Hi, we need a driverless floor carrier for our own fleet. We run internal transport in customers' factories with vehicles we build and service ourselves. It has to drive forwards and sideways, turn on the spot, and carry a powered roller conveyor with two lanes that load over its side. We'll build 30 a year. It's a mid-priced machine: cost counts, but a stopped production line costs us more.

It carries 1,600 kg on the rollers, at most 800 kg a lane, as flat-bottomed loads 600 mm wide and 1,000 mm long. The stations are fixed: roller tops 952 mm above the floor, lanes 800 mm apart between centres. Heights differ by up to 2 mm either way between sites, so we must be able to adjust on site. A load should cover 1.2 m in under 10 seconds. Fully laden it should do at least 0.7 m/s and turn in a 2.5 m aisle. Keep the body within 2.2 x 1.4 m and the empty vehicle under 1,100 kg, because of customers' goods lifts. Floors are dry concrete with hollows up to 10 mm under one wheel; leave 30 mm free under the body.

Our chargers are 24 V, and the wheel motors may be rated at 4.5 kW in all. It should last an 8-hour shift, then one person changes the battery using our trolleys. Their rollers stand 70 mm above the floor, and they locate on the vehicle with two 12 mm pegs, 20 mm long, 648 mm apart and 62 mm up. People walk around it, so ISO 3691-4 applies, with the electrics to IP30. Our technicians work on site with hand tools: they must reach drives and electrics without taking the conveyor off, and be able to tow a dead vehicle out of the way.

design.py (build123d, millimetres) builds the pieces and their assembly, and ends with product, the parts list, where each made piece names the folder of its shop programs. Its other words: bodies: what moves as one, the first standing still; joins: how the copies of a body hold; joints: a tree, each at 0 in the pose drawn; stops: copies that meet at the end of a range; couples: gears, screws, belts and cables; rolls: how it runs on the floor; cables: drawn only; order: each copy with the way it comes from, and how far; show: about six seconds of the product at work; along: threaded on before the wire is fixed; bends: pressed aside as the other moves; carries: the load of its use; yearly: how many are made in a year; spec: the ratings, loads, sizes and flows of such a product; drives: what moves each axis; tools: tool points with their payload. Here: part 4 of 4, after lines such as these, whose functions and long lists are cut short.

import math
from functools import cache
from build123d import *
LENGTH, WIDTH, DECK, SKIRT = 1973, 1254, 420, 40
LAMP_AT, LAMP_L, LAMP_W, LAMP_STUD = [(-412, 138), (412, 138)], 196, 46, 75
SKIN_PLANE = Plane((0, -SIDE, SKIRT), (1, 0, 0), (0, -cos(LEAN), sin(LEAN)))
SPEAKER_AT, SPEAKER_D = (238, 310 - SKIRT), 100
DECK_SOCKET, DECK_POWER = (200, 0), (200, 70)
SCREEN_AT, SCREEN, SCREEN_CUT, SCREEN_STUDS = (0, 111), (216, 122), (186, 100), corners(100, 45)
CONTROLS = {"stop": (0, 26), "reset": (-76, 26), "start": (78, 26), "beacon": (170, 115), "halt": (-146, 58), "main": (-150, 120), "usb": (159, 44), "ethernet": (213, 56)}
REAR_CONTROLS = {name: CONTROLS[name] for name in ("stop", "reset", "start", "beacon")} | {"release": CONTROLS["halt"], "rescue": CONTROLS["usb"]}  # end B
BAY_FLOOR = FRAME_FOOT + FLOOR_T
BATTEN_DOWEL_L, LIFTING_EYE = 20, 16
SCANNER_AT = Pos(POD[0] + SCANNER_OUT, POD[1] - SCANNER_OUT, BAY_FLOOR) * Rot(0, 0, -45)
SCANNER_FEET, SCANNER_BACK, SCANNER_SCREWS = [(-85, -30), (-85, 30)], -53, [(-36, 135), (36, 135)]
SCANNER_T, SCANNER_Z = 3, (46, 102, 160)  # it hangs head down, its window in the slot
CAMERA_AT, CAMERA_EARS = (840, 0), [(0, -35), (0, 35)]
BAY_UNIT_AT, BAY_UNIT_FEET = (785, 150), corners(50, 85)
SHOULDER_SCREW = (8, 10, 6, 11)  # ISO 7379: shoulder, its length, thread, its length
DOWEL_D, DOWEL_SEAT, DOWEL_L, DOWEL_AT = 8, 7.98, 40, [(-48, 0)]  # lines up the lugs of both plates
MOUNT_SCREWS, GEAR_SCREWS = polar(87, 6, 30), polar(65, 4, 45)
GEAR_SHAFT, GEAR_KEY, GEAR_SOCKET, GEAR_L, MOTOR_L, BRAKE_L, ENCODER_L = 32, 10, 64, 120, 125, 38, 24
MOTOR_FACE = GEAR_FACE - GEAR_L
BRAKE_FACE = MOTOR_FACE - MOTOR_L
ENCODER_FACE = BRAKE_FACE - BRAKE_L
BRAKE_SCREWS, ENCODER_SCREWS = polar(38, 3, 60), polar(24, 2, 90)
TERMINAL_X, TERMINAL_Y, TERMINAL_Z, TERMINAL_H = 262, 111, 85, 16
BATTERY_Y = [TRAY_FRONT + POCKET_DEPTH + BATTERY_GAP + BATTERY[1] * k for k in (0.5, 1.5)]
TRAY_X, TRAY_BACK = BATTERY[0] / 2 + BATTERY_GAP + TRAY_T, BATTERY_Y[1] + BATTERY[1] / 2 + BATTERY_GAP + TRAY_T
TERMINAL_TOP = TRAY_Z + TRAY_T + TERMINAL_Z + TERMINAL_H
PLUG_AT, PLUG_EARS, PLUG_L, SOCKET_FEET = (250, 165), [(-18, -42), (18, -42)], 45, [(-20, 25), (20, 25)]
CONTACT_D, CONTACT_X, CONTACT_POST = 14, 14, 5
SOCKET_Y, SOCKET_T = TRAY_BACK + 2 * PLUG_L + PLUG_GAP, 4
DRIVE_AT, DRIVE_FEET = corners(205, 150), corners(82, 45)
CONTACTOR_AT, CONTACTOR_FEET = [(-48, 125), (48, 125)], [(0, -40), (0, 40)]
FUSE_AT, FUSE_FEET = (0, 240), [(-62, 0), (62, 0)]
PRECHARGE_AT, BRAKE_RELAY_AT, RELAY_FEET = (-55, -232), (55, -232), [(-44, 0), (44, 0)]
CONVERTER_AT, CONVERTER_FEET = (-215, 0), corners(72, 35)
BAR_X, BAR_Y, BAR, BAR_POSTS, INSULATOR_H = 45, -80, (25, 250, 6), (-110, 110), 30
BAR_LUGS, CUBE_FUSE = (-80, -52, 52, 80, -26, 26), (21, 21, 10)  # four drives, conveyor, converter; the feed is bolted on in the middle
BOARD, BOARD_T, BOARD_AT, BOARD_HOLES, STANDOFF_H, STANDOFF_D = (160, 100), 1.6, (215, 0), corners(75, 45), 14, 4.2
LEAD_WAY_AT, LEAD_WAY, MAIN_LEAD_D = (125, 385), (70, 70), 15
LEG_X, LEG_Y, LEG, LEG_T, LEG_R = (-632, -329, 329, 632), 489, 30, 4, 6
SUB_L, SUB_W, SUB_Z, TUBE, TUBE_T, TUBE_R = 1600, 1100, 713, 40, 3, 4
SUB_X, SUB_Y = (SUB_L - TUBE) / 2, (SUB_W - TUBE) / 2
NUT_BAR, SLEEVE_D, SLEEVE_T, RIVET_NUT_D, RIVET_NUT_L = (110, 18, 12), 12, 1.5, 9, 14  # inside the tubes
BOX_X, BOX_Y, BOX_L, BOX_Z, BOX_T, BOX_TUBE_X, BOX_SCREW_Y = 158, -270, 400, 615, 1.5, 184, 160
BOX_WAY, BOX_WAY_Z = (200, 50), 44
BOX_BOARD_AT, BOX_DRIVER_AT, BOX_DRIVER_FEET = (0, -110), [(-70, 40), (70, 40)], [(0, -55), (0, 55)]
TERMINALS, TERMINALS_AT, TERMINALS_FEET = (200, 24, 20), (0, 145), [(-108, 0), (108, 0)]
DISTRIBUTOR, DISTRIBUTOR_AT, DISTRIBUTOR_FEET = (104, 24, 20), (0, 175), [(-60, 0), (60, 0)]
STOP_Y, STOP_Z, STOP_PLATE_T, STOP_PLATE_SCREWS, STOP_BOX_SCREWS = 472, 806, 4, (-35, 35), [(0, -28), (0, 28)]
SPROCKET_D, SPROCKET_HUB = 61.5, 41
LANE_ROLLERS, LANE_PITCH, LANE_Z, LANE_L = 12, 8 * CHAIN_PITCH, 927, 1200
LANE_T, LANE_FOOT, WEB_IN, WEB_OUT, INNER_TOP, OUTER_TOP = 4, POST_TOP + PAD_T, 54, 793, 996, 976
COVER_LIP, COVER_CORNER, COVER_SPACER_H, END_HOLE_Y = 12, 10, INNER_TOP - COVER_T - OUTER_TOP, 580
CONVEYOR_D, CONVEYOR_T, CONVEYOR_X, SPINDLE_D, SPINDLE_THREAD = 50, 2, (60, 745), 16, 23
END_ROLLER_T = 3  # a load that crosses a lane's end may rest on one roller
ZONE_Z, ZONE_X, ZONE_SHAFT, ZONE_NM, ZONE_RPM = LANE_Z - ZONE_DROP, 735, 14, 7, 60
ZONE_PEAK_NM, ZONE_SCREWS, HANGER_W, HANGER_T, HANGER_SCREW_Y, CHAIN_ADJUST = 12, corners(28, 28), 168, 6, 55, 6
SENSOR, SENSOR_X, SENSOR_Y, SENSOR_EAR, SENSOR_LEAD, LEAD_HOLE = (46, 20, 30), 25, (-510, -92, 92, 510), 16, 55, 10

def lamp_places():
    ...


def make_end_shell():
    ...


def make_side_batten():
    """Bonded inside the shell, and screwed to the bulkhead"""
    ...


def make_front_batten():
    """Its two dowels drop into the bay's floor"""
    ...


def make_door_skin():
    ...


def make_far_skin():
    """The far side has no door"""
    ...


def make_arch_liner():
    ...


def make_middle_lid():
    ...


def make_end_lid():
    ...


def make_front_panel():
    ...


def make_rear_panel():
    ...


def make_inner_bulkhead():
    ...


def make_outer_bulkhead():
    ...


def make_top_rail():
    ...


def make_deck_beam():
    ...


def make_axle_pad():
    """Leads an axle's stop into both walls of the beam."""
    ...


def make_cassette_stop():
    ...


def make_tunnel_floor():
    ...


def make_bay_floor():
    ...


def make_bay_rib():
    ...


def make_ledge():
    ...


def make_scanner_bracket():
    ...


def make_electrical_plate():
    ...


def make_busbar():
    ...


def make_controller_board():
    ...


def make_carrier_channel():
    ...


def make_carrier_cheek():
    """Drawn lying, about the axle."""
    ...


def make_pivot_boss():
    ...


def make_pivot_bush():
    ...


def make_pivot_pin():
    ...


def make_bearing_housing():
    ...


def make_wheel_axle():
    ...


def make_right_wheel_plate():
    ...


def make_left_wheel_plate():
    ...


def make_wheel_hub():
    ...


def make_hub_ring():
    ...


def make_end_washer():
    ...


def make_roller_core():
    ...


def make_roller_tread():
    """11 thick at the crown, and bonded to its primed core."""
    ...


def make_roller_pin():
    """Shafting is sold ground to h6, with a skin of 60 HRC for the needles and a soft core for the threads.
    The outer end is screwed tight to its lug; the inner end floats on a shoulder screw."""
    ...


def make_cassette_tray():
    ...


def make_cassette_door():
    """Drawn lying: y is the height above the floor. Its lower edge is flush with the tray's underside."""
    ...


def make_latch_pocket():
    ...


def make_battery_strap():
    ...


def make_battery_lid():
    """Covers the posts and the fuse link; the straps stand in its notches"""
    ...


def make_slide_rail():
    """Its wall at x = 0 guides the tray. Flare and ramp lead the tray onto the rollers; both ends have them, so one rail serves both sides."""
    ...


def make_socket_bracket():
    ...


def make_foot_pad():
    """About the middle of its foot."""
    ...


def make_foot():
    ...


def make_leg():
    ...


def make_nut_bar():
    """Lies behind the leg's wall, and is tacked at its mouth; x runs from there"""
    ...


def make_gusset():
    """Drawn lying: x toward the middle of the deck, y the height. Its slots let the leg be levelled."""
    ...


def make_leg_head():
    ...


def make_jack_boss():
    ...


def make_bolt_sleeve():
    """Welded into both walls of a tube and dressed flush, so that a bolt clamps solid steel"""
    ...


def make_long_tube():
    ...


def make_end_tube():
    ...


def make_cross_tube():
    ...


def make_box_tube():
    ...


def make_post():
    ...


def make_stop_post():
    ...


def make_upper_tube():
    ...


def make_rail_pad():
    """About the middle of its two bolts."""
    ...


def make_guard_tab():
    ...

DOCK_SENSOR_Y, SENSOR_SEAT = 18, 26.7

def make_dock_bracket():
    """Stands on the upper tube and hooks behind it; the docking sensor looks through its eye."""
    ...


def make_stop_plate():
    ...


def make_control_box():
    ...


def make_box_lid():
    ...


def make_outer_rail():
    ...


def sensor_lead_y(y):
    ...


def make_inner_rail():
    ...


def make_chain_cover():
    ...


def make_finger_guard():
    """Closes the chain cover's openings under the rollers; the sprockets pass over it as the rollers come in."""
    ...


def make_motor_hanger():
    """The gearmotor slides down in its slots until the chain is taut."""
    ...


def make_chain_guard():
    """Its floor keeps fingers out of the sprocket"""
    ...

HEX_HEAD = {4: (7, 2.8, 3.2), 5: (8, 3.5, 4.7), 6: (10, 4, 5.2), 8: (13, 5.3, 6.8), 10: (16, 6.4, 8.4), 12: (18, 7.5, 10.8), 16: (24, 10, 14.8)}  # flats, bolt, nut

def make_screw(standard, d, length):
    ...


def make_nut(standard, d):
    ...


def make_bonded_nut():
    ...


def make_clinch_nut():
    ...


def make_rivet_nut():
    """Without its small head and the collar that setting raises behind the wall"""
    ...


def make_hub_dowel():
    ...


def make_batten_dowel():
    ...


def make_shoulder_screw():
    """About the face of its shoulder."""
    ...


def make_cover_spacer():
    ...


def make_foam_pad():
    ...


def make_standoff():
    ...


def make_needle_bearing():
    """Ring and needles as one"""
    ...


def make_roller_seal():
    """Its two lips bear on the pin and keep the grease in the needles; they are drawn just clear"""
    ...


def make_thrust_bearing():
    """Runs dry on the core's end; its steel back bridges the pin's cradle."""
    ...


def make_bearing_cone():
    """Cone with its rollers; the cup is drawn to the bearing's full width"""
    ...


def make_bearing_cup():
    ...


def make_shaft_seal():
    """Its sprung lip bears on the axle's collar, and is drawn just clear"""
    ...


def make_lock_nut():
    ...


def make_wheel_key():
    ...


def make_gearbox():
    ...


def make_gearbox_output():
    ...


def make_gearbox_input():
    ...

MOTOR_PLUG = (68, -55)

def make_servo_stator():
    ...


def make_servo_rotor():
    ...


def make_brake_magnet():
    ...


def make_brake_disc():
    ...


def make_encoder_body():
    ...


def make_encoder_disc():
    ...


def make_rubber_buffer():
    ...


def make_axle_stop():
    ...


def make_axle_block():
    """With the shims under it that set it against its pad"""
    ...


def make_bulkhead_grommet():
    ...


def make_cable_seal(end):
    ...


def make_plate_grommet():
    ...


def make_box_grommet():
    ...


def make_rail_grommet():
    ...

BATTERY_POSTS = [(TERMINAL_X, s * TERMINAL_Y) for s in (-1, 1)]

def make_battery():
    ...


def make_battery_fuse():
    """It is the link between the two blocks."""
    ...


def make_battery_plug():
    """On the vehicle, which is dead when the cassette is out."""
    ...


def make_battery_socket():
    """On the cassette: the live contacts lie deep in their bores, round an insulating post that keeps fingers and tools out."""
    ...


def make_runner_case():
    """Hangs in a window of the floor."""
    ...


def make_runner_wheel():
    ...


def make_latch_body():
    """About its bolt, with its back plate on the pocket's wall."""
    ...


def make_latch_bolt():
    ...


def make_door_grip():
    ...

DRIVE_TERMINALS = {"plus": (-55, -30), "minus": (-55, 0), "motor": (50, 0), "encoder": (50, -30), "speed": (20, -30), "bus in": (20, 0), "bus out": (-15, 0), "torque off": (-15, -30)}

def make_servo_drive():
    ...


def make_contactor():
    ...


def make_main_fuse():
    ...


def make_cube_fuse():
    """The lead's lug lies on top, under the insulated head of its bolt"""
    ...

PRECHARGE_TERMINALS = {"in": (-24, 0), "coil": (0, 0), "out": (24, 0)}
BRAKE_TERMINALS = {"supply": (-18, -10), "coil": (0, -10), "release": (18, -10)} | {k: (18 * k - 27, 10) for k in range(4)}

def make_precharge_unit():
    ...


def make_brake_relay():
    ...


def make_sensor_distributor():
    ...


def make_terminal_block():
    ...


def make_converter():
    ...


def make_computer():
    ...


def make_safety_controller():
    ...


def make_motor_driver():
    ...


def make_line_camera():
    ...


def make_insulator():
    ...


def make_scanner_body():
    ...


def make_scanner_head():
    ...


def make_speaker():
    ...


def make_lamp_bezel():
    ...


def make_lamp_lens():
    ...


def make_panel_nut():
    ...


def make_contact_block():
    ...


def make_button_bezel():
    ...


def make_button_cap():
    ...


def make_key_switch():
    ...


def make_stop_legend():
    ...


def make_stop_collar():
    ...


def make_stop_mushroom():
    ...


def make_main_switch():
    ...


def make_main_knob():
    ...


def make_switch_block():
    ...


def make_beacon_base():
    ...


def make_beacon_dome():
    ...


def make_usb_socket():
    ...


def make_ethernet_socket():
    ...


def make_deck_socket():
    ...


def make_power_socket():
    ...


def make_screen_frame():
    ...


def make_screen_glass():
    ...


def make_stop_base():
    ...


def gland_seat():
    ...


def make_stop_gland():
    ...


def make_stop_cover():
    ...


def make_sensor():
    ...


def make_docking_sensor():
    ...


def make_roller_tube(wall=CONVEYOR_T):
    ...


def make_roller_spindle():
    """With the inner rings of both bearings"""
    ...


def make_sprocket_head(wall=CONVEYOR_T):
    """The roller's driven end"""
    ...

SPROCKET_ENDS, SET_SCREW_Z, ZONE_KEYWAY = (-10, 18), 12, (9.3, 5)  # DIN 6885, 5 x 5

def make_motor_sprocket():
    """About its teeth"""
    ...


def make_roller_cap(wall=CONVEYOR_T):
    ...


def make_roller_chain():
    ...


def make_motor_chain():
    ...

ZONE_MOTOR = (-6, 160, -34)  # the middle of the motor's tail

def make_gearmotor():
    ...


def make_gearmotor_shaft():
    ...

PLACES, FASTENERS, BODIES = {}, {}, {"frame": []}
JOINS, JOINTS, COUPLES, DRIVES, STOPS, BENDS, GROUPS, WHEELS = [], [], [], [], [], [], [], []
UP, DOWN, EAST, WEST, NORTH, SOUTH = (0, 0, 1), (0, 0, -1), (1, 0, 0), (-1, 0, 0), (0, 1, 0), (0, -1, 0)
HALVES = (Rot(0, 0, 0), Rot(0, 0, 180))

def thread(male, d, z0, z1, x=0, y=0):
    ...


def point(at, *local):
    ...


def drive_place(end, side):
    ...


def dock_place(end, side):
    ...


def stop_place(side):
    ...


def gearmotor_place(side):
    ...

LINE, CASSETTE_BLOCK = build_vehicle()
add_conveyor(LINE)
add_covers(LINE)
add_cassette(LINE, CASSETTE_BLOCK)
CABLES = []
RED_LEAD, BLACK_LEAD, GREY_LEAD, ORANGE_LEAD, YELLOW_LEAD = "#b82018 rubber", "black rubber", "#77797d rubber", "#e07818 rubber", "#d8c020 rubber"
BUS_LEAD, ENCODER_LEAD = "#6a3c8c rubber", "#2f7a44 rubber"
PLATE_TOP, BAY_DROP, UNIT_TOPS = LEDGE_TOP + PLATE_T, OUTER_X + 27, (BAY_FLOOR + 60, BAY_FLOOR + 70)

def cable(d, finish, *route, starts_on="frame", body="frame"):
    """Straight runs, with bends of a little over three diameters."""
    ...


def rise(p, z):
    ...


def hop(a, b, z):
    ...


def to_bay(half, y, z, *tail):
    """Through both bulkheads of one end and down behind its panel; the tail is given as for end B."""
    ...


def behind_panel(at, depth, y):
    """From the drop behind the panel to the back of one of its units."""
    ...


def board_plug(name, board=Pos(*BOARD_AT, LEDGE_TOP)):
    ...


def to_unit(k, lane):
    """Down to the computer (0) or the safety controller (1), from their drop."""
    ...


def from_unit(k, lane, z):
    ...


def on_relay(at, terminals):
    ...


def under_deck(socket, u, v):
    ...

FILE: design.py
def wire_battery():
    """From the blocks to the busbars."""
    d, on_board = MAIN_LEAD_D, {"starts_on": "cassette", "body": "cassette"}
    plus, minus = (Vector(TERMINAL_X, y + s * TERMINAL_Y + 9, TERMINAL_TOP - 7) for y, s in zip(BATTERY_Y, (-1, 1)))
    over, low, high, bolt = TERMINAL_TOP + 16, PLUG_AT[1] + 7, PLATE_TOP + 44, PLATE_TOP + INSULATOR_H + BAR[2] + HEX_HEAD[8][1]
    cable(d, BLACK_LEAD, minus, (TERMINAL_X, TRAY_BACK, minus.Z), **on_board)
    cable(d, RED_LEAD, plus, plus + (0, 30, 0), *[(TERMINAL_X, y, z) for y, z in ((plus.Y + 100, over), (TRAY_BACK - 90, over), (TRAY_BACK - 30, over - 6), (TRAY_BACK, over - 6))], **on_board)
    (x, y), c = LEAD_WAY_AT, CONTACT_X
    cable(d, RED_LEAD, (PLUG_AT[0] + c, SOCKET_Y, low), (PLUG_AT[0] + c, y + c, low), (x - c, y + c, low), (x - c, y + c, high), (40, FUSE_AT[1] + 50, high), (40, FUSE_AT[1] + 6.5, high))
    cable(d, BLACK_LEAD, (PLUG_AT[0] - c, SOCKET_Y, low), (PLUG_AT[0] - c, y - c, low), (x + c, y - c, low), (x + c, y - c, high), (x + c, 275, high), (102, 215, high), (102, BAR_Y, high), (BAR_X + 6.5, BAR_Y, high))
    studs = [[(u, v + s * 18, PLATE_TOP + 60) for s in (-1, 1)] for u, v in CONTACTOR_AT]
    cable(d, RED_LEAD, *hop((-40, FUSE_AT[1], high), studs[0][1], 340))
    cable(d, RED_LEAD, *hop(studs[0][0], studs[1][0], 340))
    cable(d, RED_LEAD, *hop(studs[1][1], (-BAR_X, BAR_Y, bolt), 395))

def wire_power():
    lugs = [[(s * BAR_X, BAR_Y + v, PLATE_TOP + INSULATOR_H + BAR[2] + fuse + HEX_HEAD[6][1]) for v in BAR_LUGS] for s, fuse in ((-1, CUBE_FUSE[2]), (1, 0))]
    precharge, brakes, drives = on_relay(PRECHARGE_AT, PRECHARGE_TERMINALS), on_relay(BRAKE_RELAY_AT, BRAKE_TERMINALS), []
    for k, (x, y) in enumerate(DRIVE_AT):
        end, side = int(math.copysign(1, x)), int(math.copysign(1, y))
        terminal = {name: (x + end * u, y + end * v, PLATE_TOP + 58) for name, (u, v) in DRIVE_TERMINALS.items()}
        lug, at, axle = (0, 2, 1, 3)[k], drive_place(end, side), {"starts_on": "rocker" if end > 0 else "frame"}
        cable(10, RED_LEAD, *hop(lugs[0][lug], terminal["plus"], 350 + 11 * (end > 0)))
        cable(10, BLACK_LEAD, *hop(lugs[1][lug], terminal["minus"], 372 + 11 * (end < 0)))
        cable(16, ORANGE_LEAD, *hop(point(at, MOTOR_PLUG[0], 0, MOTOR_FACE + MOTOR_PLUG[1]), terminal["motor"], 345), **axle)
        cable(6, ENCODER_LEAD, *hop(point(at, 29, 0, ENCODER_FACE - ENCODER_L / 2), terminal["encoder"], 365), **axle)
        cable(5, ENCODER_LEAD, *from_unit(1, (212, 82, 206, 76)[k], 334), *rise(terminal["speed"], 334)[::-1])
        cable(5, GREY_LEAD, *hop(point(at, 45, 0, BRAKE_FACE - BRAKE_L / 2), brakes[k], 320), **axle)
        cable(4, YELLOW_LEAD, *from_unit(1, 172 + 6 * k, 326), *rise(terminal["torque off"], 326)[::-1])
        drives.append(terminal)
    bus = board_plug("bus")
    for k in (3, 2, 0, 1):
        cable(5, BUS_LEAD, *hop(bus, drives[k]["bus in"], 312))
        bus = drives[k]["bus out"]
    cable(5, BUS_LEAD, *rise(bus, 306), *from_unit(1, 106, 306)[::-1])
    cable(5, BUS_LEAD, *from_unit(1, 100, 306), *from_unit(0, 100, 306)[::-1])
    cable(5, BUS_LEAD, *from_unit(0, 106, 354), *rise(under_deck(DECK_SOCKET, 6, 0), 354)[::-1])
    output, supply, minus = [(CONVERTER_AT[0] + u, CONVERTER_AT[1] - 20, PLATE_TOP + 50) for u in (-45, 0, 45)]
    for start, y in (((0, FUSE_AT[1], PLATE_TOP + 44), -100), (supply, -88)):
        cable(6, RED_LEAD, *rise(start, 300), *to_bay(HALVES[1], y, 300, *behind_panel((CONTROLS["main"][0] + y + 94, CONTROLS["main"][1]), 56, y)))
    cable(6, BLACK_LEAD, *hop(minus, lugs[1][5], 320))
    cable(6, GREY_LEAD, *hop(output, board_plug("supply"), 386))
    cable(6, RED_LEAD, *hop(supply, precharge["in"], 306))
    cable(6, RED_LEAD, *hop(precharge["out"], lugs[0][4], 306))
    cable(4, YELLOW_LEAD, *from_unit(1, 143, 342), *rise(precharge["coil"], 342)[::-1])
    cable(6, GREY_LEAD, *hop(output, brakes["supply"], 394))
    cable(4, YELLOW_LEAD, *from_unit(1, 195, 354), *rise(brakes["coil"], 354)[::-1])
    key, rescue = behind_panel(REAR_CONTROLS["release"], 42, -146), behind_panel(REAR_CONTROLS["rescue"], 13, 0)
    cable(5, GREY_LEAD, *rise(brakes["release"], 310), *to_bay(HALVES[0], -146, 310, *key))
    cable(5, GREY_LEAD, *rescue[:0:-1], *key[1:])
    for lug, finish, u in ((lugs[0][4], RED_LEAD, -4), (lugs[1][4], BLACK_LEAD, 4)):
        cable(6, finish, *hop(lug, under_deck(DECK_POWER, u, 0), 384))
    cable(5, GREY_LEAD, *hop(output, under_deck(DECK_SOCKET, -6, 0), 378))
    return output


def wire_controls(output):
    x, y = BAY_UNIT_AT
    for k, half in enumerate(HALVES):
        cable(6, GREY_LEAD, *rise(output, 300), *to_bay(half, 90, 300, *to_unit(k, 90)))
        for at, lane, plug in zip(lamp_places(), (-200, 200), (f"out {1 + 2 * k}", f"out {2 + 2 * k}")):
            under = point(at, 0, 0, -45)
            cable(4, GREY_LEAD, *rise(board_plug(plug), 296), *to_bay(half, lane, 296, (BAY_DROP, lane, 205), (under[0], under[1], 205), under, point(at)))
        cable(4, GREY_LEAD, *rise(board_plug(f"out {5 + k}"), 294), *to_bay(half, 185, 294, *behind_panel(CONTROLS["beacon"], 13, 185)))
        speaker = point(half * Location(SKIN_PLANE), *SPEAKER_AT, -44)
        tail = [point(half, SPEAKER_AT[0], v, z) for v, z in ((-235, 330), (-235, 282), (-440, 282), (-470, 310))]
        cable(4, GREY_LEAD, *rise(board_plug(f"out {7 + k}"), 330), *tail, speaker)
    safety, computer = HALVES[1], HALVES[0]
    near = lambda k, u, v, z=150: rise((x + u, y + v, UNIT_TOPS[k]), z)
    for k, finish, v, lane in ((1, YELLOW_LEAD, 0, 112), (0, GREY_LEAD, 8, 136)):
        scanner = [(BAY_DROP + 20 + v, -330, 205), point(SCANNER_AT, -110, v, 175), point(SCANNER_AT, -30, v, 175), point(SCANNER_AT, -30, v, SCANNER_Z[2])]
        cable(4, finish, *[point(HALVES[k], *p) for p in near(k, -40, -60, 205) + [(BAY_DROP + 20 + v, -200, 205)] + scanner])
        cable(4, finish, *from_unit(k, lane, 310), *to_bay(HALVES[1 - k], v - 185, 310, (BAY_DROP, v - 185, 205), *scanner))
    for name in ("stop", "reset", "start", "halt"):
        cable(4, YELLOW_LEAD, *[point(safety, *p) for p in near(1, 10, -40, 155) + behind_panel(CONTROLS[name], 42, 0)[1:]])
    for name, lane in (("release", 117), ("stop", 122), ("reset", 130), ("start", 138)):
        cable(4, YELLOW_LEAD, *from_unit(1, lane, 292), *to_bay(computer, lane - 140, 292, *behind_panel(REAR_CONTROLS[name], 42, lane - 140)))
    for (u, v), lane in zip(CONTACTOR_AT, (148, 156)):
        cable(4, YELLOW_LEAD, *from_unit(1, lane, 318), *rise((u + 20, v, PLATE_TOP + 52), 318)[::-1])
    cable(4, YELLOW_LEAD, *from_unit(1, 164, 372), *rise(under_deck(DECK_SOCKET, 0, 6), 372)[::-1])
    camera = (*CAMERA_AT, BAY_FLOOR + 62)
    cable(5, GREY_LEAD, *near(0, 40, -60, 140), *rise(camera, 140)[::-1])
    cable(5, GREY_LEAD, *from_unit(0, 112, 316), *to_bay(safety, -30, 316, (BAY_DROP, -30, 140), *rise(camera, 140)[::-1]))
    for at, depth, lane in ((SCREEN_AT, 31, 122), (CONTROLS["usb"], 13, 148), (CONTROLS["ethernet"], 13, 172)):
        cable(5, GREY_LEAD, *from_unit(0, lane, 302), *to_bay(safety, lane - 80, 302, *behind_panel(at, depth, lane - 80)))


def wire_conveyor():
    """The leads lie on the subframe's tubes, and come down to the box between its two tubes."""
    board, mouth, level = Pos(BOX_BOARD_AT[0], BOX_Y + BOX_BOARD_AT[1], BOX_Z), BOX_Y + BOX_L / 2, BOX_Z + BOX_WAY_Z + 12
    lane, on_tubes = mouth + 45, SUB_Z + TUBE + 3.5
    terminal = lambda x: (x, BOX_Y + TERMINALS_AT[1], BOX_Z + BOX_T + TERMINALS[2])
    port = lambda x: (x, BOX_Y + DISTRIBUTOR_AT[1], BOX_Z + BOX_T + DISTRIBUTOR[2])
    driver = lambda end, u, v: (end * BOX_DRIVER_AT[1][0] + u, BOX_Y + BOX_DRIVER_AT[1][1] + v, BOX_Z + BOX_T + 28)

    def into_box(x, target, y=lane):
        return [(x, y, level), *[(x, mouth - 45, level)] * (target[0] != x), *rise(target, level)[::-1]]

    cable(10, BLACK_LEAD, (*DECK_SOCKET, DECK + 40), (*DECK_SOCKET, level), *into_box(80, terminal(80), DECK_SOCKET[1]))
    for finish, u, x in ((RED_LEAD, -4, -55), (BLACK_LEAD, 4, -35)):
        start = (DECK_POWER[0], DECK_POWER[1] - u, DECK + 30)
        cable(6, finish, *rise(start, level - 14), (x, start[1], level - 14), *rise(terminal(x), level - 14)[::-1])
    cable(4, BLACK_LEAD, *hop(terminal(-20), board_plug("supply", board), level + 10))
    cable(9, GREY_LEAD, *hop(port(34), board_plug("inputs", board), level + 20))
    for a, b in ((terminal(0), driver(1, -15, -30)), (driver(1, 15, -30), driver(-1, 15, -30)), (driver(-1, -15, -30), board_plug("bus", board))):
        cable(5, BUS_LEAD, *hop(a, b, level + 10))
    for half, end in zip(HALVES, (1, -1)):
        cable(6, BLACK_LEAD, *hop(terminal(end * 50), driver(end, 0, 5), level + 10))
        for side in (-1, 1):
            x, y = end * (62 + 5 * side), lane + 16 + 4 * side
            start = point(half * gearmotor_place(end * side), *ZONE_MOTOR)
            cable(6, BLACK_LEAD, start, (start[0], y, start[2]), (start[0], y, on_tubes), (x, y, on_tubes), *into_box(x, driver(end, 10 * side, 10), y))
            at, x, y = dock_place(end, side), end * (44 + 3 * side), lane + 3 * side
            start, bend = (point(at, 0, DOCK_SENSOR_Y + SENSOR[1] / 2 + v, 20) for v in (0, 40))
            tube_x = end * LEG_X[2]
            cable(4, BLACK_LEAD, start, *rise(bend, on_tubes), (tube_x, bend[1], on_tubes), (tube_x, y, on_tubes), (x, y, on_tubes), *into_box(x, port(x), y))
        for k, y in enumerate(SENSOR_Y):
            x, hole, z, under = end * (8 + 6 * k), sensor_lead_y(y), INNER_TOP + 14, INNER_TOP - 30
            lead = [(SENSOR_X, y - math.copysign(SENSOR[1] / 2, y), z), (SENSOR_X, hole, z), (SENSOR_X, hole, under)]
            cable(4, BLACK_LEAD, *[point(half, *p) for p in lead], (x, 0, under), *into_box(x, port(x), 0))
    for side in (-1, 1):
        start, x, y = point(stop_place(side) * Pos(0, 0, STOP_PLATE_T) * gland_seat(), 0, 0, -4), -84 + 4 * side, lane - 12 + 3 * side
        cable(5, YELLOW_LEAD, start, *rise((start[0], side * 402, STOP_Z), on_tubes), (-SUB_X, side * 402, on_tubes), (-SUB_X, y, on_tubes), (x, y, on_tubes), *into_box(x, terminal(x), y))


wire_battery()
wire_controls(wire_power())
wire_conveyor()


# ---------------------------------------------------------------- parts list

STEEL, ORANGE, OFF_WHITE, ZINC, DARK = "mild steel S235", "#f26a14 paint", "#dedcd2 paint", "zinc steel", "#45464a paint"
MADE = [
    ("ABS", ORANGE, ["End shell"]),
    (STEEL, ORANGE, ["Door skin", "Far skin", "Arch liner", "Middle lid", "End lid", "Inner bulkhead", "Outer bulkhead", "Top rail", "Deck beam", "Tunnel floor", "Bay floor", "Bay rib", "Ledge",
                     "Axle pad", "Foot pad", "Cassette stop", "Cassette tray", "Cassette door", "Latch pocket"]),
    (STEEL, DARK, ["Carrier channel", "Carrier cheek", "Pivot boss", "Dock bracket", "Leg head"]),
    (STEEL, OFF_WHITE, ["Foot", "Leg", "Nut bar", "Gusset", "Jack boss", "Long tube", "End tube", "Cross tube", "Box tube", "Post", "Stop post", "Upper tube", "Rail pad", "Guard tab", "Stop plate",
                        "Bolt sleeve", "Outer rail", "Inner rail", "Chain cover", "Finger guard", "Motor hanger"]),
    (STEEL, "#e8c412 paint", ["Chain guard"]),
    (STEEL, ZINC, ["Scanner bracket", "Socket bracket", "Battery strap", "Hub ring"]),
    (STEEL, "blackened steel", ["End washer"]),
    ("galvanised steel DX51D", ZINC, ["Control box", "Box lid"]),
    ("aluminium 5052-H32", "aluminium", ["Electrical plate"]),
    ("steel C45", ZINC, ["Wheel hub"]),
    ("steel C45", "blackened steel", ["Bearing housing", "Roller core"]),
    ("alloy steel 42CrMo4", "blackened steel", ["Wheel axle", "Pivot pin"]),
    ("hardened shaft steel", "steel", ["Roller pin"]),
    ("cast iron", "#b4b8ba paint", ["Right wheel plate", "Left wheel plate"]),
    ("rubber PU", "#a9823c rubber", ["Roller tread"]),  # cross-linked polyurethane, 95 Shore A
    ("phosphor bronze", "bronze", ["Pivot bush"]),
    ("aluminium 5052-H32", "#9a9ca0 paint", ["Front panel", "Rear panel"]),
    ("aluminium 6061-T6", "aluminium", ["Side batten", "Front batten"]),
    ("acetal (POM)", "white plastic", ["Slide rail"]),
    ("PP", "black plastic", ["Battery lid"]),
    ("copper", "copper", ["Busbar"]),
    ("FR4", "green plastic", ["Controller board"]),
]
BLACK, GREY, RED, YELLOW, AMBER = "black plastic", "#c9cacf plastic", "#d8261e plastic", "#f0cf12 plastic", "#f5a00a plastic"
NECK, NECK_NUT = [thread(True, 22, 0, -16)], [thread(False, 22, 0, 15)]


def tapped(d, z0, z1, points):
    return [thread(False, d, z0, z1, x, y) for x, y in points]


# What is bought: the unit's name, then each of its pieces with material, finish, grams and threads.
BOUGHT = {
    "drawn-cup needle roller bearing HK 2016 20x26x16": {"Needle bearing": ("steel", "steel", 16)},
    "double-lip seal for needle bearings SD 20x26x4": {"Roller seal": ("rubber NBR", "black rubber", 2)},
    "dry thrust washer 20x32x4, PTFE-bronze on steel": {"Thrust bearing": ("steel", "steel", 15)},
    "shoulder screw ISO 7379 8x10, M6": {"Shoulder screw": ("steel", "blackened steel", 11, [thread(True, SHOULDER_SCREW[2], 0, -SHOULDER_SCREW[3])])},
    "tapered roller bearing 32010 X 50x80x20": {"Bearing cup": ("steel", "steel", 140), "Bearing cone": ("steel", "steel", 230)},
    "radial shaft seal 56x80x8 NBR": {"Shaft seal": ("rubber NBR", "black rubber", 30)},
    "self-locking bearing nut GUK M50x1.5": {"Lock nut": ("steel", "steel", 160, [thread(False, 50, 0, -14)])},
    "parallel key DIN 6885 A 14x9x40": {"Wheel key": ("steel", "steel", 37)},
    "planetary gearbox 60:1, 110 mm flange, 260 N m, 416 N m peak": {"Gearbox": ("steel", "#2b2c30 paint", 4600, tapped(8, 0, -18, GEAR_SCREWS) + tapped(8, -GEAR_L, 20 - GEAR_L, GEAR_SCREWS)),
                                                  "Gearbox output": ("steel", "steel", 1900), "Gearbox input": ("steel", "steel", 1400)},
    "brushless servo motor 24 V 1125 W 3000 rpm": {"Servo stator": ("aluminium", "black paint", 3900, tapped(5, -MOTOR_L, 14 - MOTOR_L, BRAKE_SCREWS)), "Servo rotor": ("steel", "steel", 2000)},
    "spring-applied brake 24 V 20 W 4 N m": {"Brake magnet": ("steel", ZINC, 1300, tapped(3, -BRAKE_L, 10 - BRAKE_L, ENCODER_SCREWS)), "Brake disc": ("steel", "steel", 200)},
    "safety encoder 1024 lines 5 V": {"Encoder body": ("aluminium", "aluminium", 130), "Encoder disc": ("steel", "steel", 25)},
    "polyurethane buffer 30x25 with M8 stud, 600 N/mm": {"Rubber buffer": ("rubber", "black rubber", 32, [thread(True, 8, 0, -10)])},
    "hardened hexagon rest pad 17x20 with M8 stud": {"Axle stop": ("steel", ZINC, 40, [thread(True, 8, 0, -10)])},
    "hexagon rest pad 17x25 with M8 stud": {"Axle block": ("steel", ZINC, 52, [thread(True, 8, 0, -10)])},
    "edge grommet 440x110": {"Bulkhead grommet": ("rubber", "black rubber", 40)},
    "foam cable entry 440x110, pierced on fitting": {f"Cable seal {end}": ("foam", "black rubber", 70) for end in "AB"},
    "foam cable entry 70x70, pierced on fitting": {"Plate grommet": ("foam", "black rubber", 8)},
    "foam cable entry 200x50, pierced on fitting": {"Box grommet": ("foam", "black rubber", 12)},
    "lead-acid traction battery 12 V 158 Ah": {"Battery": ("PP", "#55585e plastic", 50800, tapped(8, TERMINAL_Z + TERMINAL_H, TERMINAL_Z + 2, BATTERY_POSTS))},
    "bolt-on fuse ANL 400 A": {"Battery fuse": ("copper", "copper", 35)},
    "self-adhesive foam pad 40x50x5": {"Foam pad": ("foam", "black rubber", 2)},
    "blind-mate battery plug 500 A": {"Battery plug": ("PA6", RED, 300)},
    "blind-mate battery socket 500 A, finger-proof, with floating contacts": {"Battery socket": ("PA6", RED, 300)},
    "built-in roller 25x20 on ball bearings, 60 kg": {"Runner case": ("steel", ZINC, 50), "Runner wheel": ("steel", "steel", 65)},
    "spring bolt latch 10 mm, with a notch that holds it open": {"Latch body": ("steel", ZINC, 150), "Latch bolt": ("steel", "chrome", 80)},
    "recessed handle 200x77": {"Door grip": ("PA6", BLACK, 110)},
    "servo drive 24 V 60 A, 120 A peak, CANopen in and out, encoder tap, safe torque off": {"Servo drive": ("aluminium", "#30343c paint", 1200)},
    "DC contactor 500 A with mirror contact, coil 24 V": {"Contactor": ("PA6", BLACK, 450)},
    "fuse holder with 355 A main fuse and 30 A auxiliary fuse": {"Main fuse": ("PA6", BLACK, 220)},
    "cube fuse 125 A with insulating sleeve": {"Drive fuse": ("copper", "copper", 20)},
    "cube fuse 30 A with insulating sleeve": {"Deck fuse": ("copper", "copper", 20)},
    "precharge relay 24 V 30 A with resistor 4.7 ohm 50 W": {"Precharge unit": ("aluminium", "aluminium", 160)},
    "two-channel safe brake relay 24 V, four outputs of 2 A, release input": {"Brake relay": ("PC", YELLOW, 150)},
    "terminal block, 22 ways, 41 A": {"Terminal block": ("PA6", GREY, 120)},
    "sensor distributor 24 V, 16 three-wire ways": {"Sensor distributor": ("PA6", GREY, 90)},
    "DC converter 24 V to 24 V 15 A": {"Converter": ("aluminium", "aluminium", 700)},
    "navigation computer 24 V 30 W with Wi-Fi": {"Computer": ("aluminium", "#3a3d44 paint", 1400)},
    "safety controller 24 V 8 W with speed monitors for four encoders": {"Safety controller": ("PC", YELLOW, 700)},
    "dual DC motor driver 24 V 2 x 5 A, 10 A peak, CANopen": {"Motor driver": ("aluminium", "#30343c paint", 220)},
    "line camera 24 V 3 W": {"Line camera": ("aluminium", "black paint", 200)},
    "busbar insulator 30 mm M6": {"Insulator": ("PBT-GF30", "#8c2a1c plastic", 30, [thread(True, 6, 0, -6), thread(False, 6, INSULATOR_H, INSULATOR_H - 12)])},
    "safety laser scanner 275 degrees 24 V 4 W": {"Scanner body": ("aluminium", "#e8c412 paint", 600, [{**thread(False, 5, 0, 0), "from": [SCANNER_BACK, y, z], "to": [SCANNER_BACK + 12, y, z]} for y, z in SCANNER_SCREWS]),
                                                  "Scanner head": ("PC", BLACK, 250)},
    "flush voice sounder 100 mm 24 V 10 W": {"Speaker": ("ABS", "#26262a plastic", 300)},
    "LED indicator lamp amber 24 V 3 W": {"Lamp bezel": ("ABS", BLACK, 70, [thread(True, 5, 0, -14, 0, v) for v in (-LAMP_STUD, LAMP_STUD)]), "Lamp lens": ("PC", AMBER, 50)},
    "bonding nut M5 on a 20 mm disc": {"Bonded nut": ("steel", ZINC, 4, [thread(False, 5, 0, 6)])},
    "blind rivet nut M6, small head": {"Rivet nut": ("steel", ZINC, 4, [thread(False, 6, -RIVET_NUT_L / 2, -RIVET_NUT_L)])},
    "panel nut M22x1.5": {"Panel nut": ("PA6", BLACK, 3, [thread(False, 22, 0, 6)])},
    "contact block 24 V 6 A with M22 mounting nut": {"Contact block": ("PA6", BLACK, 25, NECK_NUT)},
    "push button 22 mm": {"Button bezel": ("zinc", "chrome", 25, NECK), "Blue cap": ("PC", "#27398c plastic", 2), "Green cap": ("PC", "#2f8a44 plastic", 2), "Red cap": ("PC", "#b01c20 plastic", 2)},
    "key switch operator 22 mm": {"Key switch": ("zinc", "chrome", 60, NECK)},
    "emergency stop legend ring": {"Stop legend": ("PC", YELLOW, 2)},
    "emergency stop button 22 mm": {"Stop collar": ("zinc", "chrome", 45, NECK), "Stop mushroom": ("PA6", RED, 20)},
    "main switch operator 22 mm": {"Main switch": ("PA6", YELLOW, 60, NECK), "Main knob": ("PA6", "#a81818 plastic", 50)},
    "main switch contact block 24 V 40 A": {"Switch block": ("PA6", GREY, 130, NECK_NUT)},
    "LED beacon with buzzer 24 V 2 W": {"Beacon base": ("PC", BLACK, 70, NECK), "Beacon dome": ("PC", AMBER, 40)},
    "USB panel socket with cap": {"USB socket": ("PA6", BLACK, 25, NECK)},
    "RJ45 panel socket with cap": {"Ethernet socket": ("zinc", "chrome", 60, NECK)},
    "18-pin panel socket with plug 24 V 10 A": {"Deck socket": ("zinc", "chrome", 110, NECK)},
    "2-pole panel socket with plug 24 V 40 A": {"Power socket": ("PA6", BLACK, 60, NECK)},
    "7-inch touch panel 24 V 6 W": {"Screen frame": ("ABS", "#a4a6a8 plastic", 520, [thread(True, 4, 0, -11, x, y) for x, y in SCREEN_STUDS]), "Screen glass": ("glass", "#5d5b5c plastic", 100)},
    "push button enclosure 68x80 with M12 cable gland": {"Stop base": ("ABS", BLACK, 45), "Stop gland": ("PA6", BLACK, 4), "Stop cover": ("ABS", GREY, 55)},
    "photoelectric sensor 24 V": {"Load sensor": ("ABS", BLACK, 40)},
    "laser distance sensor 500 mm 24 V": {"Docking sensor": ("ABS", BLACK, 60)},
    "conveyor roller 50x2, 739 between rails, on sealed ball bearings, double sprocket 08B-1 of 14 teeth, spindle 16 tapped M8": {
        "Roller tube": ("steel", ZINC, 1620), "Sprocket head": ("steel", ZINC, 450), "Roller cap": ("PA6", "#8e9094 plastic", 85),
        "Roller spindle": ("steel", ZINC, 1160, [thread(False, 8, WEB_IN, WEB_IN + SPINDLE_THREAD), thread(False, 8, WEB_OUT, WEB_OUT - SPINDLE_THREAD)])},
    "conveyor roller 50x3, 739 between rails, on sealed ball bearings, double sprocket 08B-1 of 14 teeth, spindle 16 tapped M8": {
        "End roller tube": ("steel", ZINC, 2380), "End sprocket head": ("steel", ZINC, 435), "End roller cap": ("PA6", "#8e9094 plastic", 82),
        "End roller spindle": ("steel", ZINC, 1160, [thread(False, 8, WEB_IN, WEB_IN + SPINDLE_THREAD), thread(False, 8, WEB_OUT, WEB_OUT - SPINDLE_THREAD)])},
    "sprocket 08B-1 of 14 teeth, bored 14 with keyway and set screw hole": {
        "Motor sprocket": ("steel", "blackened steel", 310, [{**thread(False, 6, 0, 0), "from": [0, SPROCKET_HUB / 2, SET_SCREW_Z], "to": [0, ZONE_SHAFT / 2, SET_SCREW_Z]}])},
    "hexagon spacer M4x18, male and female": {"Cover spacer": ("steel", ZINC, 7, [thread(True, 4, 0, -6), thread(False, 4, COVER_SPACER_H, COVER_SPACER_H - 8)])},
    "cable grommet for a 10 mm hole": {"Rail grommet": ("rubber", "black rubber", 1)},
    "roller chain 08B-1, 30 links": {"Roller chain": ("steel", "blackened steel", 265)},
    "roller chain 08B-1, 42 links": {"Motor chain": ("steel", "blackened steel", 370)},
    "DC motor 24 V 90 W with self-locking worm gear 50:1, size 30, 60 rpm, holds 40 N m": {"Gearmotor": ("aluminium", "#8b8478 paint", 2500, tapped(6, 0, -14, ZONE_SCREWS)), "Gearmotor shaft": ("steel", "steel", 350)},
}
PIECES = {name: {"folder": name.lower().replace(" ", "_"), "material": material, "finish": finish} for material, finish, names in MADE for name in names}
PIECES |= {name: {"bought": unit, **dict(zip(("material", "finish", "grams", "threads"), data))} for unit, parts in BOUGHT.items() for name, data in parts.items()}
PIECES |= FASTENERS | {"Standoff": {"bought": f"STANDOFF M3x{STANDOFF_H}"}, "Clinch nut": {"bought": "CLINCH M3"}, "Hub dowel": {"bought": f"ISO2338 {DOWEL_D}x{DOWEL_L}"},
                       "Batten dowel": {"bought": f"ISO2338 {DOWEL_D}x{BATTEN_DOWEL_L}"}}

BASE_KG, PAYLOAD_KG = 750, 1800
CONVEYOR_KG = 200
LOAD_KG = PAYLOAD_KG - CONVEYOR_KG

if __name__ == "__main__":
    assembly = Compound(children=[
        *[at * make_end_shell() for at in PLACES["End shell"]],  # End shell
        *[at * make_door_skin() for at in PLACES["Door skin"]],  # Door skin
        *[at * make_far_skin() for at in PLACES["Far skin"]],  # Far skin
        *[at * make_arch_liner() for at in PLACES["Arch liner"]],  # Arch liner
        *[at * make_middle_lid() for at in PLACES["Middle lid"]],  # Middle lid
        *[at * make_end_lid() for at in PLACES["End lid"]],  # End lid
        *[at * make_inner_bulkhead() for at in PLACES["Inner bulkhead"]],  # Inner bulkhead
        *[at * make_outer_bulkhead() for at in PLACES["Outer bulkhead"]],  # Outer bulkhead
        *[at * make_top_rail() for at in PLACES["Top rail"]],  # Top rail
        *[at * make_deck_beam() for at in PLACES["Deck beam"]],  # Deck beam
        *[at * make_tunnel_floor() for at in PLACES["Tunnel floor"]],  # Tunnel floor
        *[at * make_bay_floor() for at in PLACES["Bay floor"]],  # Bay floor
        *[at * make_bay_rib() for at in PLACES["Bay rib"]],  # Bay rib
        *[at * make_ledge() for at in PLACES["Ledge"]],  # Ledge
        *[at * make_axle_pad() for at in PLACES["Axle pad"]],  # Axle pad
        *[at * make_foot_pad() for at in PLACES["Foot pad"]],  # Foot pad
        *[at * make_cassette_stop() for at in PLACES["Cassette stop"]],  # Cassette stop
        *[at * make_cassette_tray() for at in PLACES["Cassette tray"]],  # Cassette tray
        *[at * make_cassette_door() for at in PLACES["Cassette door"]],  # Cassette door
        *[at * make_latch_pocket() for at in PLACES["Latch pocket"]],  # Latch pocket
        *[at * make_carrier_channel() for at in PLACES["Carrier channel"]],  # Carrier channel
        *[at * make_carrier_cheek() for at in PLACES["Carrier cheek"]],  # Carrier cheek
        *[at * make_pivot_boss() for at in PLACES["Pivot boss"]],  # Pivot boss
        *[at * make_dock_bracket() for at in PLACES["Dock bracket"]],  # Dock bracket
        *[at * make_leg_head() for at in PLACES["Leg head"]],  # Leg head
        *[at * make_foot() for at in PLACES["Foot"]],  # Foot
        *[at * make_leg() for at in PLACES["Leg"]],  # Leg
        *[at * make_nut_bar() for at in PLACES["Nut bar"]],  # Nut bar
        *[at * make_gusset() for at in PLACES["Gusset"]],  # Gusset
        *[at * make_jack_boss() for at in PLACES["Jack boss"]],  # Jack boss
        *[at * make_long_tube() for at in PLACES["Long tube"]],  # Long tube
        *[at * make_end_tube() for at in PLACES["End tube"]],  # End tube
        *[at * make_cross_tube() for at in PLACES["Cross tube"]],  # Cross tube
        *[at * make_box_tube() for at in PLACES["Box tube"]],  # Box tube
        *[at * make_post() for at in PLACES["Post"]],  # Post
        *[at * make_stop_post() for at in PLACES["Stop post"]],  # Stop post
        *[at * make_upper_tube() for at in PLACES["Upper tube"]],  # Upper tube
        *[at * make_rail_pad() for at in PLACES["Rail pad"]],  # Rail pad
        *[at * make_guard_tab() for at in PLACES["Guard tab"]],  # Guard tab
        *[at * make_stop_plate() for at in PLACES["Stop plate"]],  # Stop plate
        *[at * make_bolt_sleeve() for at in PLACES["Bolt sleeve"]],  # Bolt sleeve
        *[at * make_outer_rail() for at in PLACES["Outer rail"]],  # Outer rail
        *[at * make_inner_rail() for at in PLACES["Inner rail"]],  # Inner rail
        *[at * make_chain_cover() for at in PLACES["Chain cover"]],  # Chain cover
        *[at * make_finger_guard() for at in PLACES["Finger guard"]],  # Finger guard
        *[at * make_motor_hanger() for at in PLACES["Motor hanger"]],  # Motor hanger
        *[at * make_chain_guard() for at in PLACES["Chain guard"]],  # Chain guard
        *[at * make_scanner_bracket() for at in PLACES["Scanner bracket"]],  # Scanner bracket
        *[at * make_socket_bracket() for at in PLACES["Socket bracket"]],  # Socket bracket
        *[at * make_battery_strap() for at in PLACES["Battery strap"]],  # Battery strap
        *[at * make_hub_ring() for at in PLACES["Hub ring"]],  # Hub ring
        *[at * make_end_washer() for at in PLACES["End washer"]],  # End washer
        *[at * make_control_box() for at in PLACES["Control box"]],  # Control box
        *[at * make_box_lid() for at in PLACES["Box lid"]],  # Box lid
        *[at * make_electrical_plate() for at in PLACES["Electrical plate"]],  # Electrical plate
        *[at * make_wheel_hub() for at in PLACES["Wheel hub"]],  # Wheel hub
        *[at * make_bearing_housing() for at in PLACES["Bearing housing"]],  # Bearing housing
        *[at * make_pivot_pin() for at in PLACES["Pivot pin"]],  # Pivot pin
        *[at * make_roller_core() for at in PLACES["Roller core"]],  # Roller core
        *[at * make_wheel_axle() for at in PLACES["Wheel axle"]],  # Wheel axle
        *[at * make_roller_pin() for at in PLACES["Roller pin"]],  # Roller pin
        *[at * make_right_wheel_plate() for at in PLACES["Right wheel plate"]],  # Right wheel plate
        *[at * make_left_wheel_plate() for at in PLACES["Left wheel plate"]],  # Left wheel plate
        *[at * make_roller_tread() for at in PLACES["Roller tread"]],  # Roller tread
        *[at * make_pivot_bush() for at in PLACES["Pivot bush"]],  # Pivot bush
        *[at * make_front_panel() for at in PLACES["Front panel"]],  # Front panel
        *[at * make_rear_panel() for at in PLACES["Rear panel"]],  # Rear panel
        *[at * make_side_batten() for at in PLACES["Side batten"]],  # Side batten
        *[at * make_front_batten() for at in PLACES["Front batten"]],  # Front batten
        *[at * make_slide_rail() for at in PLACES["Slide rail"]],  # Slide rail
        *[at * make_battery_lid() for at in PLACES["Battery lid"]],  # Battery lid
        *[at * make_busbar() for at in PLACES["Busbar"]],  # Busbar
        *[at * make_controller_board() for at in PLACES["Controller board"]],  # Controller board
        *[at * make_needle_bearing() for at in PLACES["Needle bearing"]],  # Needle bearing
        *[at * make_roller_seal() for at in PLACES["Roller seal"]],  # Roller seal
        *[at * make_thrust_bearing() for at in PLACES["Thrust bearing"]],  # Thrust bearing
        *[at * make_shoulder_screw() for at in PLACES["Shoulder screw"]],  # Shoulder screw
        *[at * make_bearing_cup() for at in PLACES["Bearing cup"]],  # Bearing cup
        *[at * make_bearing_cone() for at in PLACES["Bearing cone"]],  # Bearing cone
        *[at * make_shaft_seal() for at in PLACES["Shaft seal"]],  # Shaft seal
        *[at * make_lock_nut() for at in PLACES["Lock nut"]],  # Lock nut
        *[at * make_wheel_key() for at in PLACES["Wheel key"]],  # Wheel key
        *[at * make_gearbox() for at in PLACES["Gearbox"]],  # Gearbox
        *[at * make_gearbox_output() for at in PLACES["Gearbox output"]],  # Gearbox output
        *[at * make_gearbox_input() for at in PLACES["Gearbox input"]],  # Gearbox input
        *[at * make_servo_stator() for at in PLACES["Servo stator"]],  # Servo stator
        *[at * make_servo_rotor() for at in PLACES["Servo rotor"]],  # Servo rotor
        *[at * make_brake_magnet() for at in PLACES["Brake magnet"]],  # Brake magnet
        *[at * make_brake_disc() for at in PLACES["Brake disc"]],  # Brake disc
        *[at * make_encoder_body() for at in PLACES["Encoder body"]],  # Encoder body
        *[at * make_encoder_disc() for at in PLACES["Encoder disc"]],  # Encoder disc
        *[at * make_rubber_buffer() for at in PLACES["Rubber buffer"]],  # Rubber buffer
        *[at * make_axle_stop() for at in PLACES["Axle stop"]],  # Axle stop
        *[at * make_axle_block() for at in PLACES["Axle block"]],  # Axle block
        *[at * make_bulkhead_grommet() for at in PLACES["Bulkhead grommet"]],  # Bulkhead grommet
        *[at * make_cable_seal("A") for at in PLACES["Cable seal A"]],  # Cable seal A
        *[at * make_cable_seal("B") for at in PLACES["Cable seal B"]],  # Cable seal B
        *[at * make_plate_grommet() for at in PLACES["Plate grommet"]],  # Plate grommet
        *[at * make_box_grommet() for at in PLACES["Box grommet"]],  # Box grommet
        *[at * make_battery() for at in PLACES["Battery"]],  # Battery
        *[at * make_battery_fuse() for at in PLACES["Battery fuse"]],  # Battery fuse
        *[at * make_foam_pad() for at in PLACES["Foam pad"]],  # Foam pad
        *[at * make_battery_plug() for at in PLACES["Battery plug"]],  # Battery plug
        *[at * make_battery_socket() for at in PLACES["Battery socket"]],  # Battery socket
        *[at * make_runner_case() for at in PLACES["Runner case"]],  # Runner case
        *[at * make_runner_wheel() for at in PLACES["Runner wheel"]],  # Runner wheel
        *[at * make_latch_body() for at in PLACES["Latch body"]],  # Latch body
        *[at * make_latch_bolt() for at in PLACES["Latch bolt"]],  # Latch bolt
        *[at * make_door_grip() for at in PLACES["Door grip"]],  # Door grip
        *[at * make_servo_drive() for at in PLACES["Servo drive"]],  # Servo drive
        *[at * make_contactor() for at in PLACES["Contactor"]],  # Contactor
        *[at * make_main_fuse() for at in PLACES["Main fuse"]],  # Main fuse
        *[at * make_cube_fuse() for at in PLACES["Drive fuse"]],  # Drive fuse
        *[at * make_cube_fuse() for at in PLACES["Deck fuse"]],  # Deck fuse
        *[at * make_precharge_unit() for at in PLACES["Precharge unit"]],  # Precharge unit
        *[at * make_brake_relay() for at in PLACES["Brake relay"]],  # Brake relay
        *[at * make_terminal_block() for at in PLACES["Terminal block"]],  # Terminal block
        *[at * make_sensor_distributor() for at in PLACES["Sensor distributor"]],  # Sensor distributor
        *[at * make_converter() for at in PLACES["Converter"]],  # Converter
        *[at * make_computer() for at in PLACES["Computer"]],  # Computer
        *[at * make_safety_controller() for at in PLACES["Safety controller"]],  # Safety controller
        *[at * make_motor_driver() for at in PLACES["Motor driver"]],  # Motor driver
        *[at * make_line_camera() for at in PLACES["Line camera"]],  # Line camera
        *[at * make_insulator() for at in PLACES["Insulator"]],  # Insulator

        *[at * make_scanner_body() for at in PLACES["Scanner body"]],  # Scanner body
        *[at * make_scanner_head() for at in PLACES["Scanner head"]],  # Scanner head
        *[at * make_speaker() for at in PLACES["Speaker"]],  # Speaker
        *[at * make_lamp_bezel() for at in PLACES["Lamp bezel"]],  # Lamp bezel
        *[at * make_lamp_lens() for at in PLACES["Lamp lens"]],  # Lamp lens
        *[at * make_bonded_nut() for at in PLACES["Bonded nut"]],  # Bonded nut
        *[at * make_rivet_nut() for at in PLACES["Rivet nut"]],  # Rivet nut
        *[at * make_panel_nut() for at in PLACES["Panel nut"]],  # Panel nut
        *[at * make_contact_block() for at in PLACES["Contact block"]],  # Contact block
        *[at * make_button_bezel() for at in PLACES["Button bezel"]],  # Button bezel
        *[at * make_button_cap() for at in PLACES["Blue cap"]],  # Blue cap
        *[at * make_button_cap() for at in PLACES["Green cap"]],  # Green cap
        *[at * make_button_cap() for at in PLACES["Red cap"]],  # Red cap
        *[at * make_key_switch() for at in PLACES["Key switch"]],  # Key switch
        *[at * make_stop_legend() for at in PLACES["Stop legend"]],  # Stop legend
        *[at * make_stop_collar() for at in PLACES["Stop collar"]],  # Stop collar
        *[at * make_stop_mushroom() for at in PLACES["Stop mushroom"]],  # Stop mushroom
        *[at * make_main_switch() for at in PLACES["Main switch"]],  # Main switch
        *[at * make_main_knob() for at in PLACES["Main knob"]],  # Main knob
        *[at * make_switch_block() for at in PLACES["Switch block"]],  # Switch block
        *[at * make_beacon_base() for at in PLACES["Beacon base"]],  # Beacon base
        *[at * make_beacon_dome() for at in PLACES["Beacon dome"]],  # Beacon dome
        *[at * make_usb_socket() for at in PLACES["USB socket"]],  # USB socket
        *[at * make_ethernet_socket() for at in PLACES["Ethernet socket"]],  # Ethernet socket
        *[at * make_deck_socket() for at in PLACES["Deck socket"]],  # Deck socket
        *[at * make_power_socket() for at in PLACES["Power socket"]],  # Power socket
        *[at * make_screen_frame() for at in PLACES["Screen frame"]],  # Screen frame
        *[at * make_screen_glass() for at in PLACES["Screen glass"]],  # Screen glass
        *[at * make_stop_base() for at in PLACES["Stop base"]],  # Stop base
        *[at * make_stop_gland() for at in PLACES["Stop gland"]],  # Stop gland
        *[at * make_stop_cover() for at in PLACES["Stop cover"]],  # Stop cover
        *[at * make_sensor() for at in PLACES["Load sensor"]],  # Load sensor
        *[at * make_docking_sensor() for at in PLACES["Docking sensor"]],  # Docking sensor
        *[at * make_roller_tube() for at in PLACES["Roller tube"]],  # Roller tube
        *[at * make_roller_spindle() for at in PLACES["Roller spindle"]],  # Roller spindle
        *[at * make_sprocket_head() for at in PLACES["Sprocket head"]],  # Sprocket head
        *[at * make_roller_cap() for at in PLACES["Roller cap"]],  # Roller cap
        *[at * make_roller_tube(END_ROLLER_T) for at in PLACES["End roller tube"]],  # End roller tube
        *[at * make_roller_spindle() for at in PLACES["End roller spindle"]],  # End roller spindle
        *[at * make_sprocket_head(END_ROLLER_T) for at in PLACES["End sprocket head"]],  # End sprocket head
        *[at * make_roller_cap(END_ROLLER_T) for at in PLACES["End roller cap"]],  # End roller cap
        *[at * make_motor_sprocket() for at in PLACES["Motor sprocket"]],  # Motor sprocket
        *[at * make_cover_spacer() for at in PLACES["Cover spacer"]],  # Cover spacer
        *[at * make_rail_grommet() for at in PLACES["Rail grommet"]],  # Rail grommet
        *[at * make_roller_chain() for at in PLACES["Roller chain"]],  # Roller chain
        *[at * make_motor_chain() for at in PLACES["Motor chain"]],  # Motor chain
        *[at * make_gearmotor() for at in PLACES["Gearmotor"]],  # Gearmotor
        *[at * make_gearmotor_shaft() for at in PLACES["Gearmotor shaft"]],  # Gearmotor shaft
        *[at * make_screw("ISO4762", 8, 40) for at in PLACES["Cap screw M8x40"]],  # Cap screw M8x40
        *[at * make_screw("ISO4762", 8, 25) for at in PLACES["Cap screw M8x25"]],  # Cap screw M8x25
        *[at * make_screw("ISO4762", 5, 45) for at in PLACES["Cap screw M5x45"]],  # Cap screw M5x45
        *[at * make_screw("ISO4762", 3, 25) for at in PLACES["Cap screw M3x25"]],  # Cap screw M3x25
        *[at * make_screw("ISO4762", 10, 30) for at in PLACES["Cap screw M10x30"]],  # Cap screw M10x30
        *[at * make_screw("ISO4017", 12, 60) for at in PLACES["Hex bolt M12x60"]],  # Hex bolt M12x60
        *[at * make_nut("DIN6923", 12) for at in PLACES["Flange nut M12"]],  # Flange nut M12
        *[at * make_screw("ISO4762", 8, 16) for at in PLACES["Cap screw M8x16"]],  # Cap screw M8x16
        *[at * make_screw("DIN6921", 16, 35) for at in PLACES["Flange bolt M16x35"]],  # Flange bolt M16x35
        *[at * make_screw("ISO10642", 5, 12) for at in PLACES["Countersunk screw M5x12"]],  # Countersunk screw M5x12
        *[at * make_screw("ISO4762", 4, 10) for at in PLACES["Cap screw M4x10"]],  # Cap screw M4x10
        *[at * make_screw("ISO4762", 6, 10) for at in PLACES["Cap screw M6x10"]],  # Cap screw M6x10
        *[at * make_screw("ISO4762", 3, 8) for at in PLACES["Cap screw M3x8"]],  # Cap screw M3x8
        *[at * make_screw("ISO4762", 5, 10) for at in PLACES["Cap screw M5x10"]],  # Cap screw M5x10
        *[at * make_screw("ISO4017", 6, 12) for at in PLACES["Hex bolt M6x12"]],  # Hex bolt M6x12
        *[at * make_screw("ISO4017", 6, 16) for at in PLACES["Hex bolt M6x16"]],  # Hex bolt M6x16
        *[at * make_screw("ISO4762", 5, 12) for at in PLACES["Cap screw M5x12"]],  # Cap screw M5x12
        *[at * make_screw("ISO7380", 5, 16) for at in PLACES["Button screw M5x16"]],  # Button screw M5x16
        *[at * make_nut("ISO10511", 5) for at in PLACES["Nyloc nut M5"]],  # Nyloc nut M5
        *[at * make_screw("ISO4762", 6, 25) for at in PLACES["Cap screw M6x25"]],  # Cap screw M6x25
        *[at * make_nut("ISO10511", 4) for at in PLACES["Nyloc nut M4"]],  # Nyloc nut M4
        *[at * make_screw("ISO10642", 4, 8) for at in PLACES["Countersunk screw M4x8"]],  # Countersunk screw M4x8
        *[at * make_screw("ISO10642", 4, 12) for at in PLACES["Countersunk screw M4x12"]],  # Countersunk screw M4x12
        *[at * make_screw("ISO7380", 4, 8) for at in PLACES["Button screw M4x8"]],  # Button screw M4x8
        *[at * make_screw("ISO4017", 8, 12) for at in PLACES["Hex bolt M8x12"]],  # Hex bolt M8x12
        *[at * make_screw("ISO7380", 4, 6) for at in PLACES["Button screw M4x6"]],  # Button screw M4x6
        *[at * make_screw("DIN6921", 10, 20) for at in PLACES["Flange bolt M10x20"]],  # Flange bolt M10x20
        *[at * make_screw("ISO4017", 10, 90) for at in PLACES["Hex bolt M10x90"]],  # Hex bolt M10x90
        *[at * make_nut("ISO4032", 10) for at in PLACES["Nut M10"]],  # Nut M10
        *[at * make_screw("DIN6921", 8, 25) for at in PLACES["Flange bolt M8x25"]],  # Flange bolt M8x25
        *[at * make_nut("ISO10511", 8) for at in PLACES["Nyloc nut M8"]],  # Nyloc nut M8
        *[at * make_screw("ISO7380", 8, 60) for at in PLACES["Button screw M8x60"]],  # Button screw M8x60
        *[at * make_screw("ISO4762", 3, 6) for at in PLACES["Cap screw M3x6"]],  # Cap screw M3x6
        *[at * make_screw("ISO4017", 6, 20) for at in PLACES["Hex bolt M6x20"]],  # Hex bolt M6x20
        *[at * make_screw("DIN6921", 6, 50) for at in PLACES["Flange bolt M6x50"]],  # Flange bolt M6x50
        *[at * make_nut("DIN6923", 6) for at in PLACES["Flange nut M6"]],  # Flange nut M6
        *[at * make_screw("ISO4762", 3, 30) for at in PLACES["Cap screw M3x30"]],  # Cap screw M3x30
        *[at * make_screw("ISO4762", 6, 16) for at in PLACES["Cap screw M6x16"]],  # Cap screw M6x16
        *[at * make_screw("ISO4026", 6, 12) for at in PLACES["Set screw M6x12"]],  # Set screw M6x12
        *[at * make_screw("DIN6921", 8, 20) for at in PLACES["Flange bolt M8x20"]],  # Flange bolt M8x20
        *[at * make_screw("ISO7380", 5, 8) for at in PLACES["Button screw M5x8"]],  # Button screw M5x8
        *[at * make_screw("ISO4762", 3, 35) for at in PLACES["Cap screw M3x35"]],  # Cap screw M3x35
        *[at * make_screw("ISO4762", 8, 12) for at in PLACES["Cap screw M8x12"]],  # Cap screw M8x12
        *[at * make_screw("ISO4762", 4, 8) for at in PLACES["Cap screw M4x8"]],  # Cap screw M4x8
        *[at * make_standoff() for at in PLACES["Standoff"]],  # Standoff
        *[at * make_clinch_nut() for at in PLACES["Clinch nut"]],  # Clinch nut
        *[at * make_hub_dowel() for at in PLACES["Hub dowel"]],  # Hub dowel
        *[at * make_batten_dowel() for at in PLACES["Batten dowel"]],  # Batten dowel
    ])

product = {
    "name": "Mecanum AGV with a two-lane roller conveyor",
    "yearly": 30,
    "pieces": PIECES,
    "bodies": BODIES,
    "joins": JOINS,
    "joints": JOINTS,
    "stops": STOPS,
    "bends": BENDS,
    "couples": COUPLES,
    "drives": DRIVES,
    "rolls": {"along": list(EAST), "wheels": WHEELS},  # it also runs sideways and turns on the spot
    "tools": [{"on": "Inner rail-1", "at": [0, 0, LANE_Z + CONVEYOR_D / 2], "payload_kg": LOAD_KG}],
    "carries": [{"on": [f"{tube}-{k + 1}" for tube in ("Roller tube", "End roller tube") for k in range(len(PLACES[tube]))], "newtons": round(LOAD_KG * 9.81)}],
    "cables": CABLES,
    "order": GROUPS + LINE.steps,
    "show": [
        {"move": {"roll": 900}, "seconds": 1.8},
        *[{"move": {f"lane {letter} drive {zone}": 540 for zone in (1, 2)}, "seconds": 1.5, "steady": True} for letter in "AB"],
        {"move": {"roll": 0}, "seconds": 1.8},
    ],
    "spec": {"size": [LENGTH, WIDTH, None], "grams": 1000 * (BASE_KG + CONVEYOR_KG), "volts": 24, "watts": 4500, "ip": 30},
}
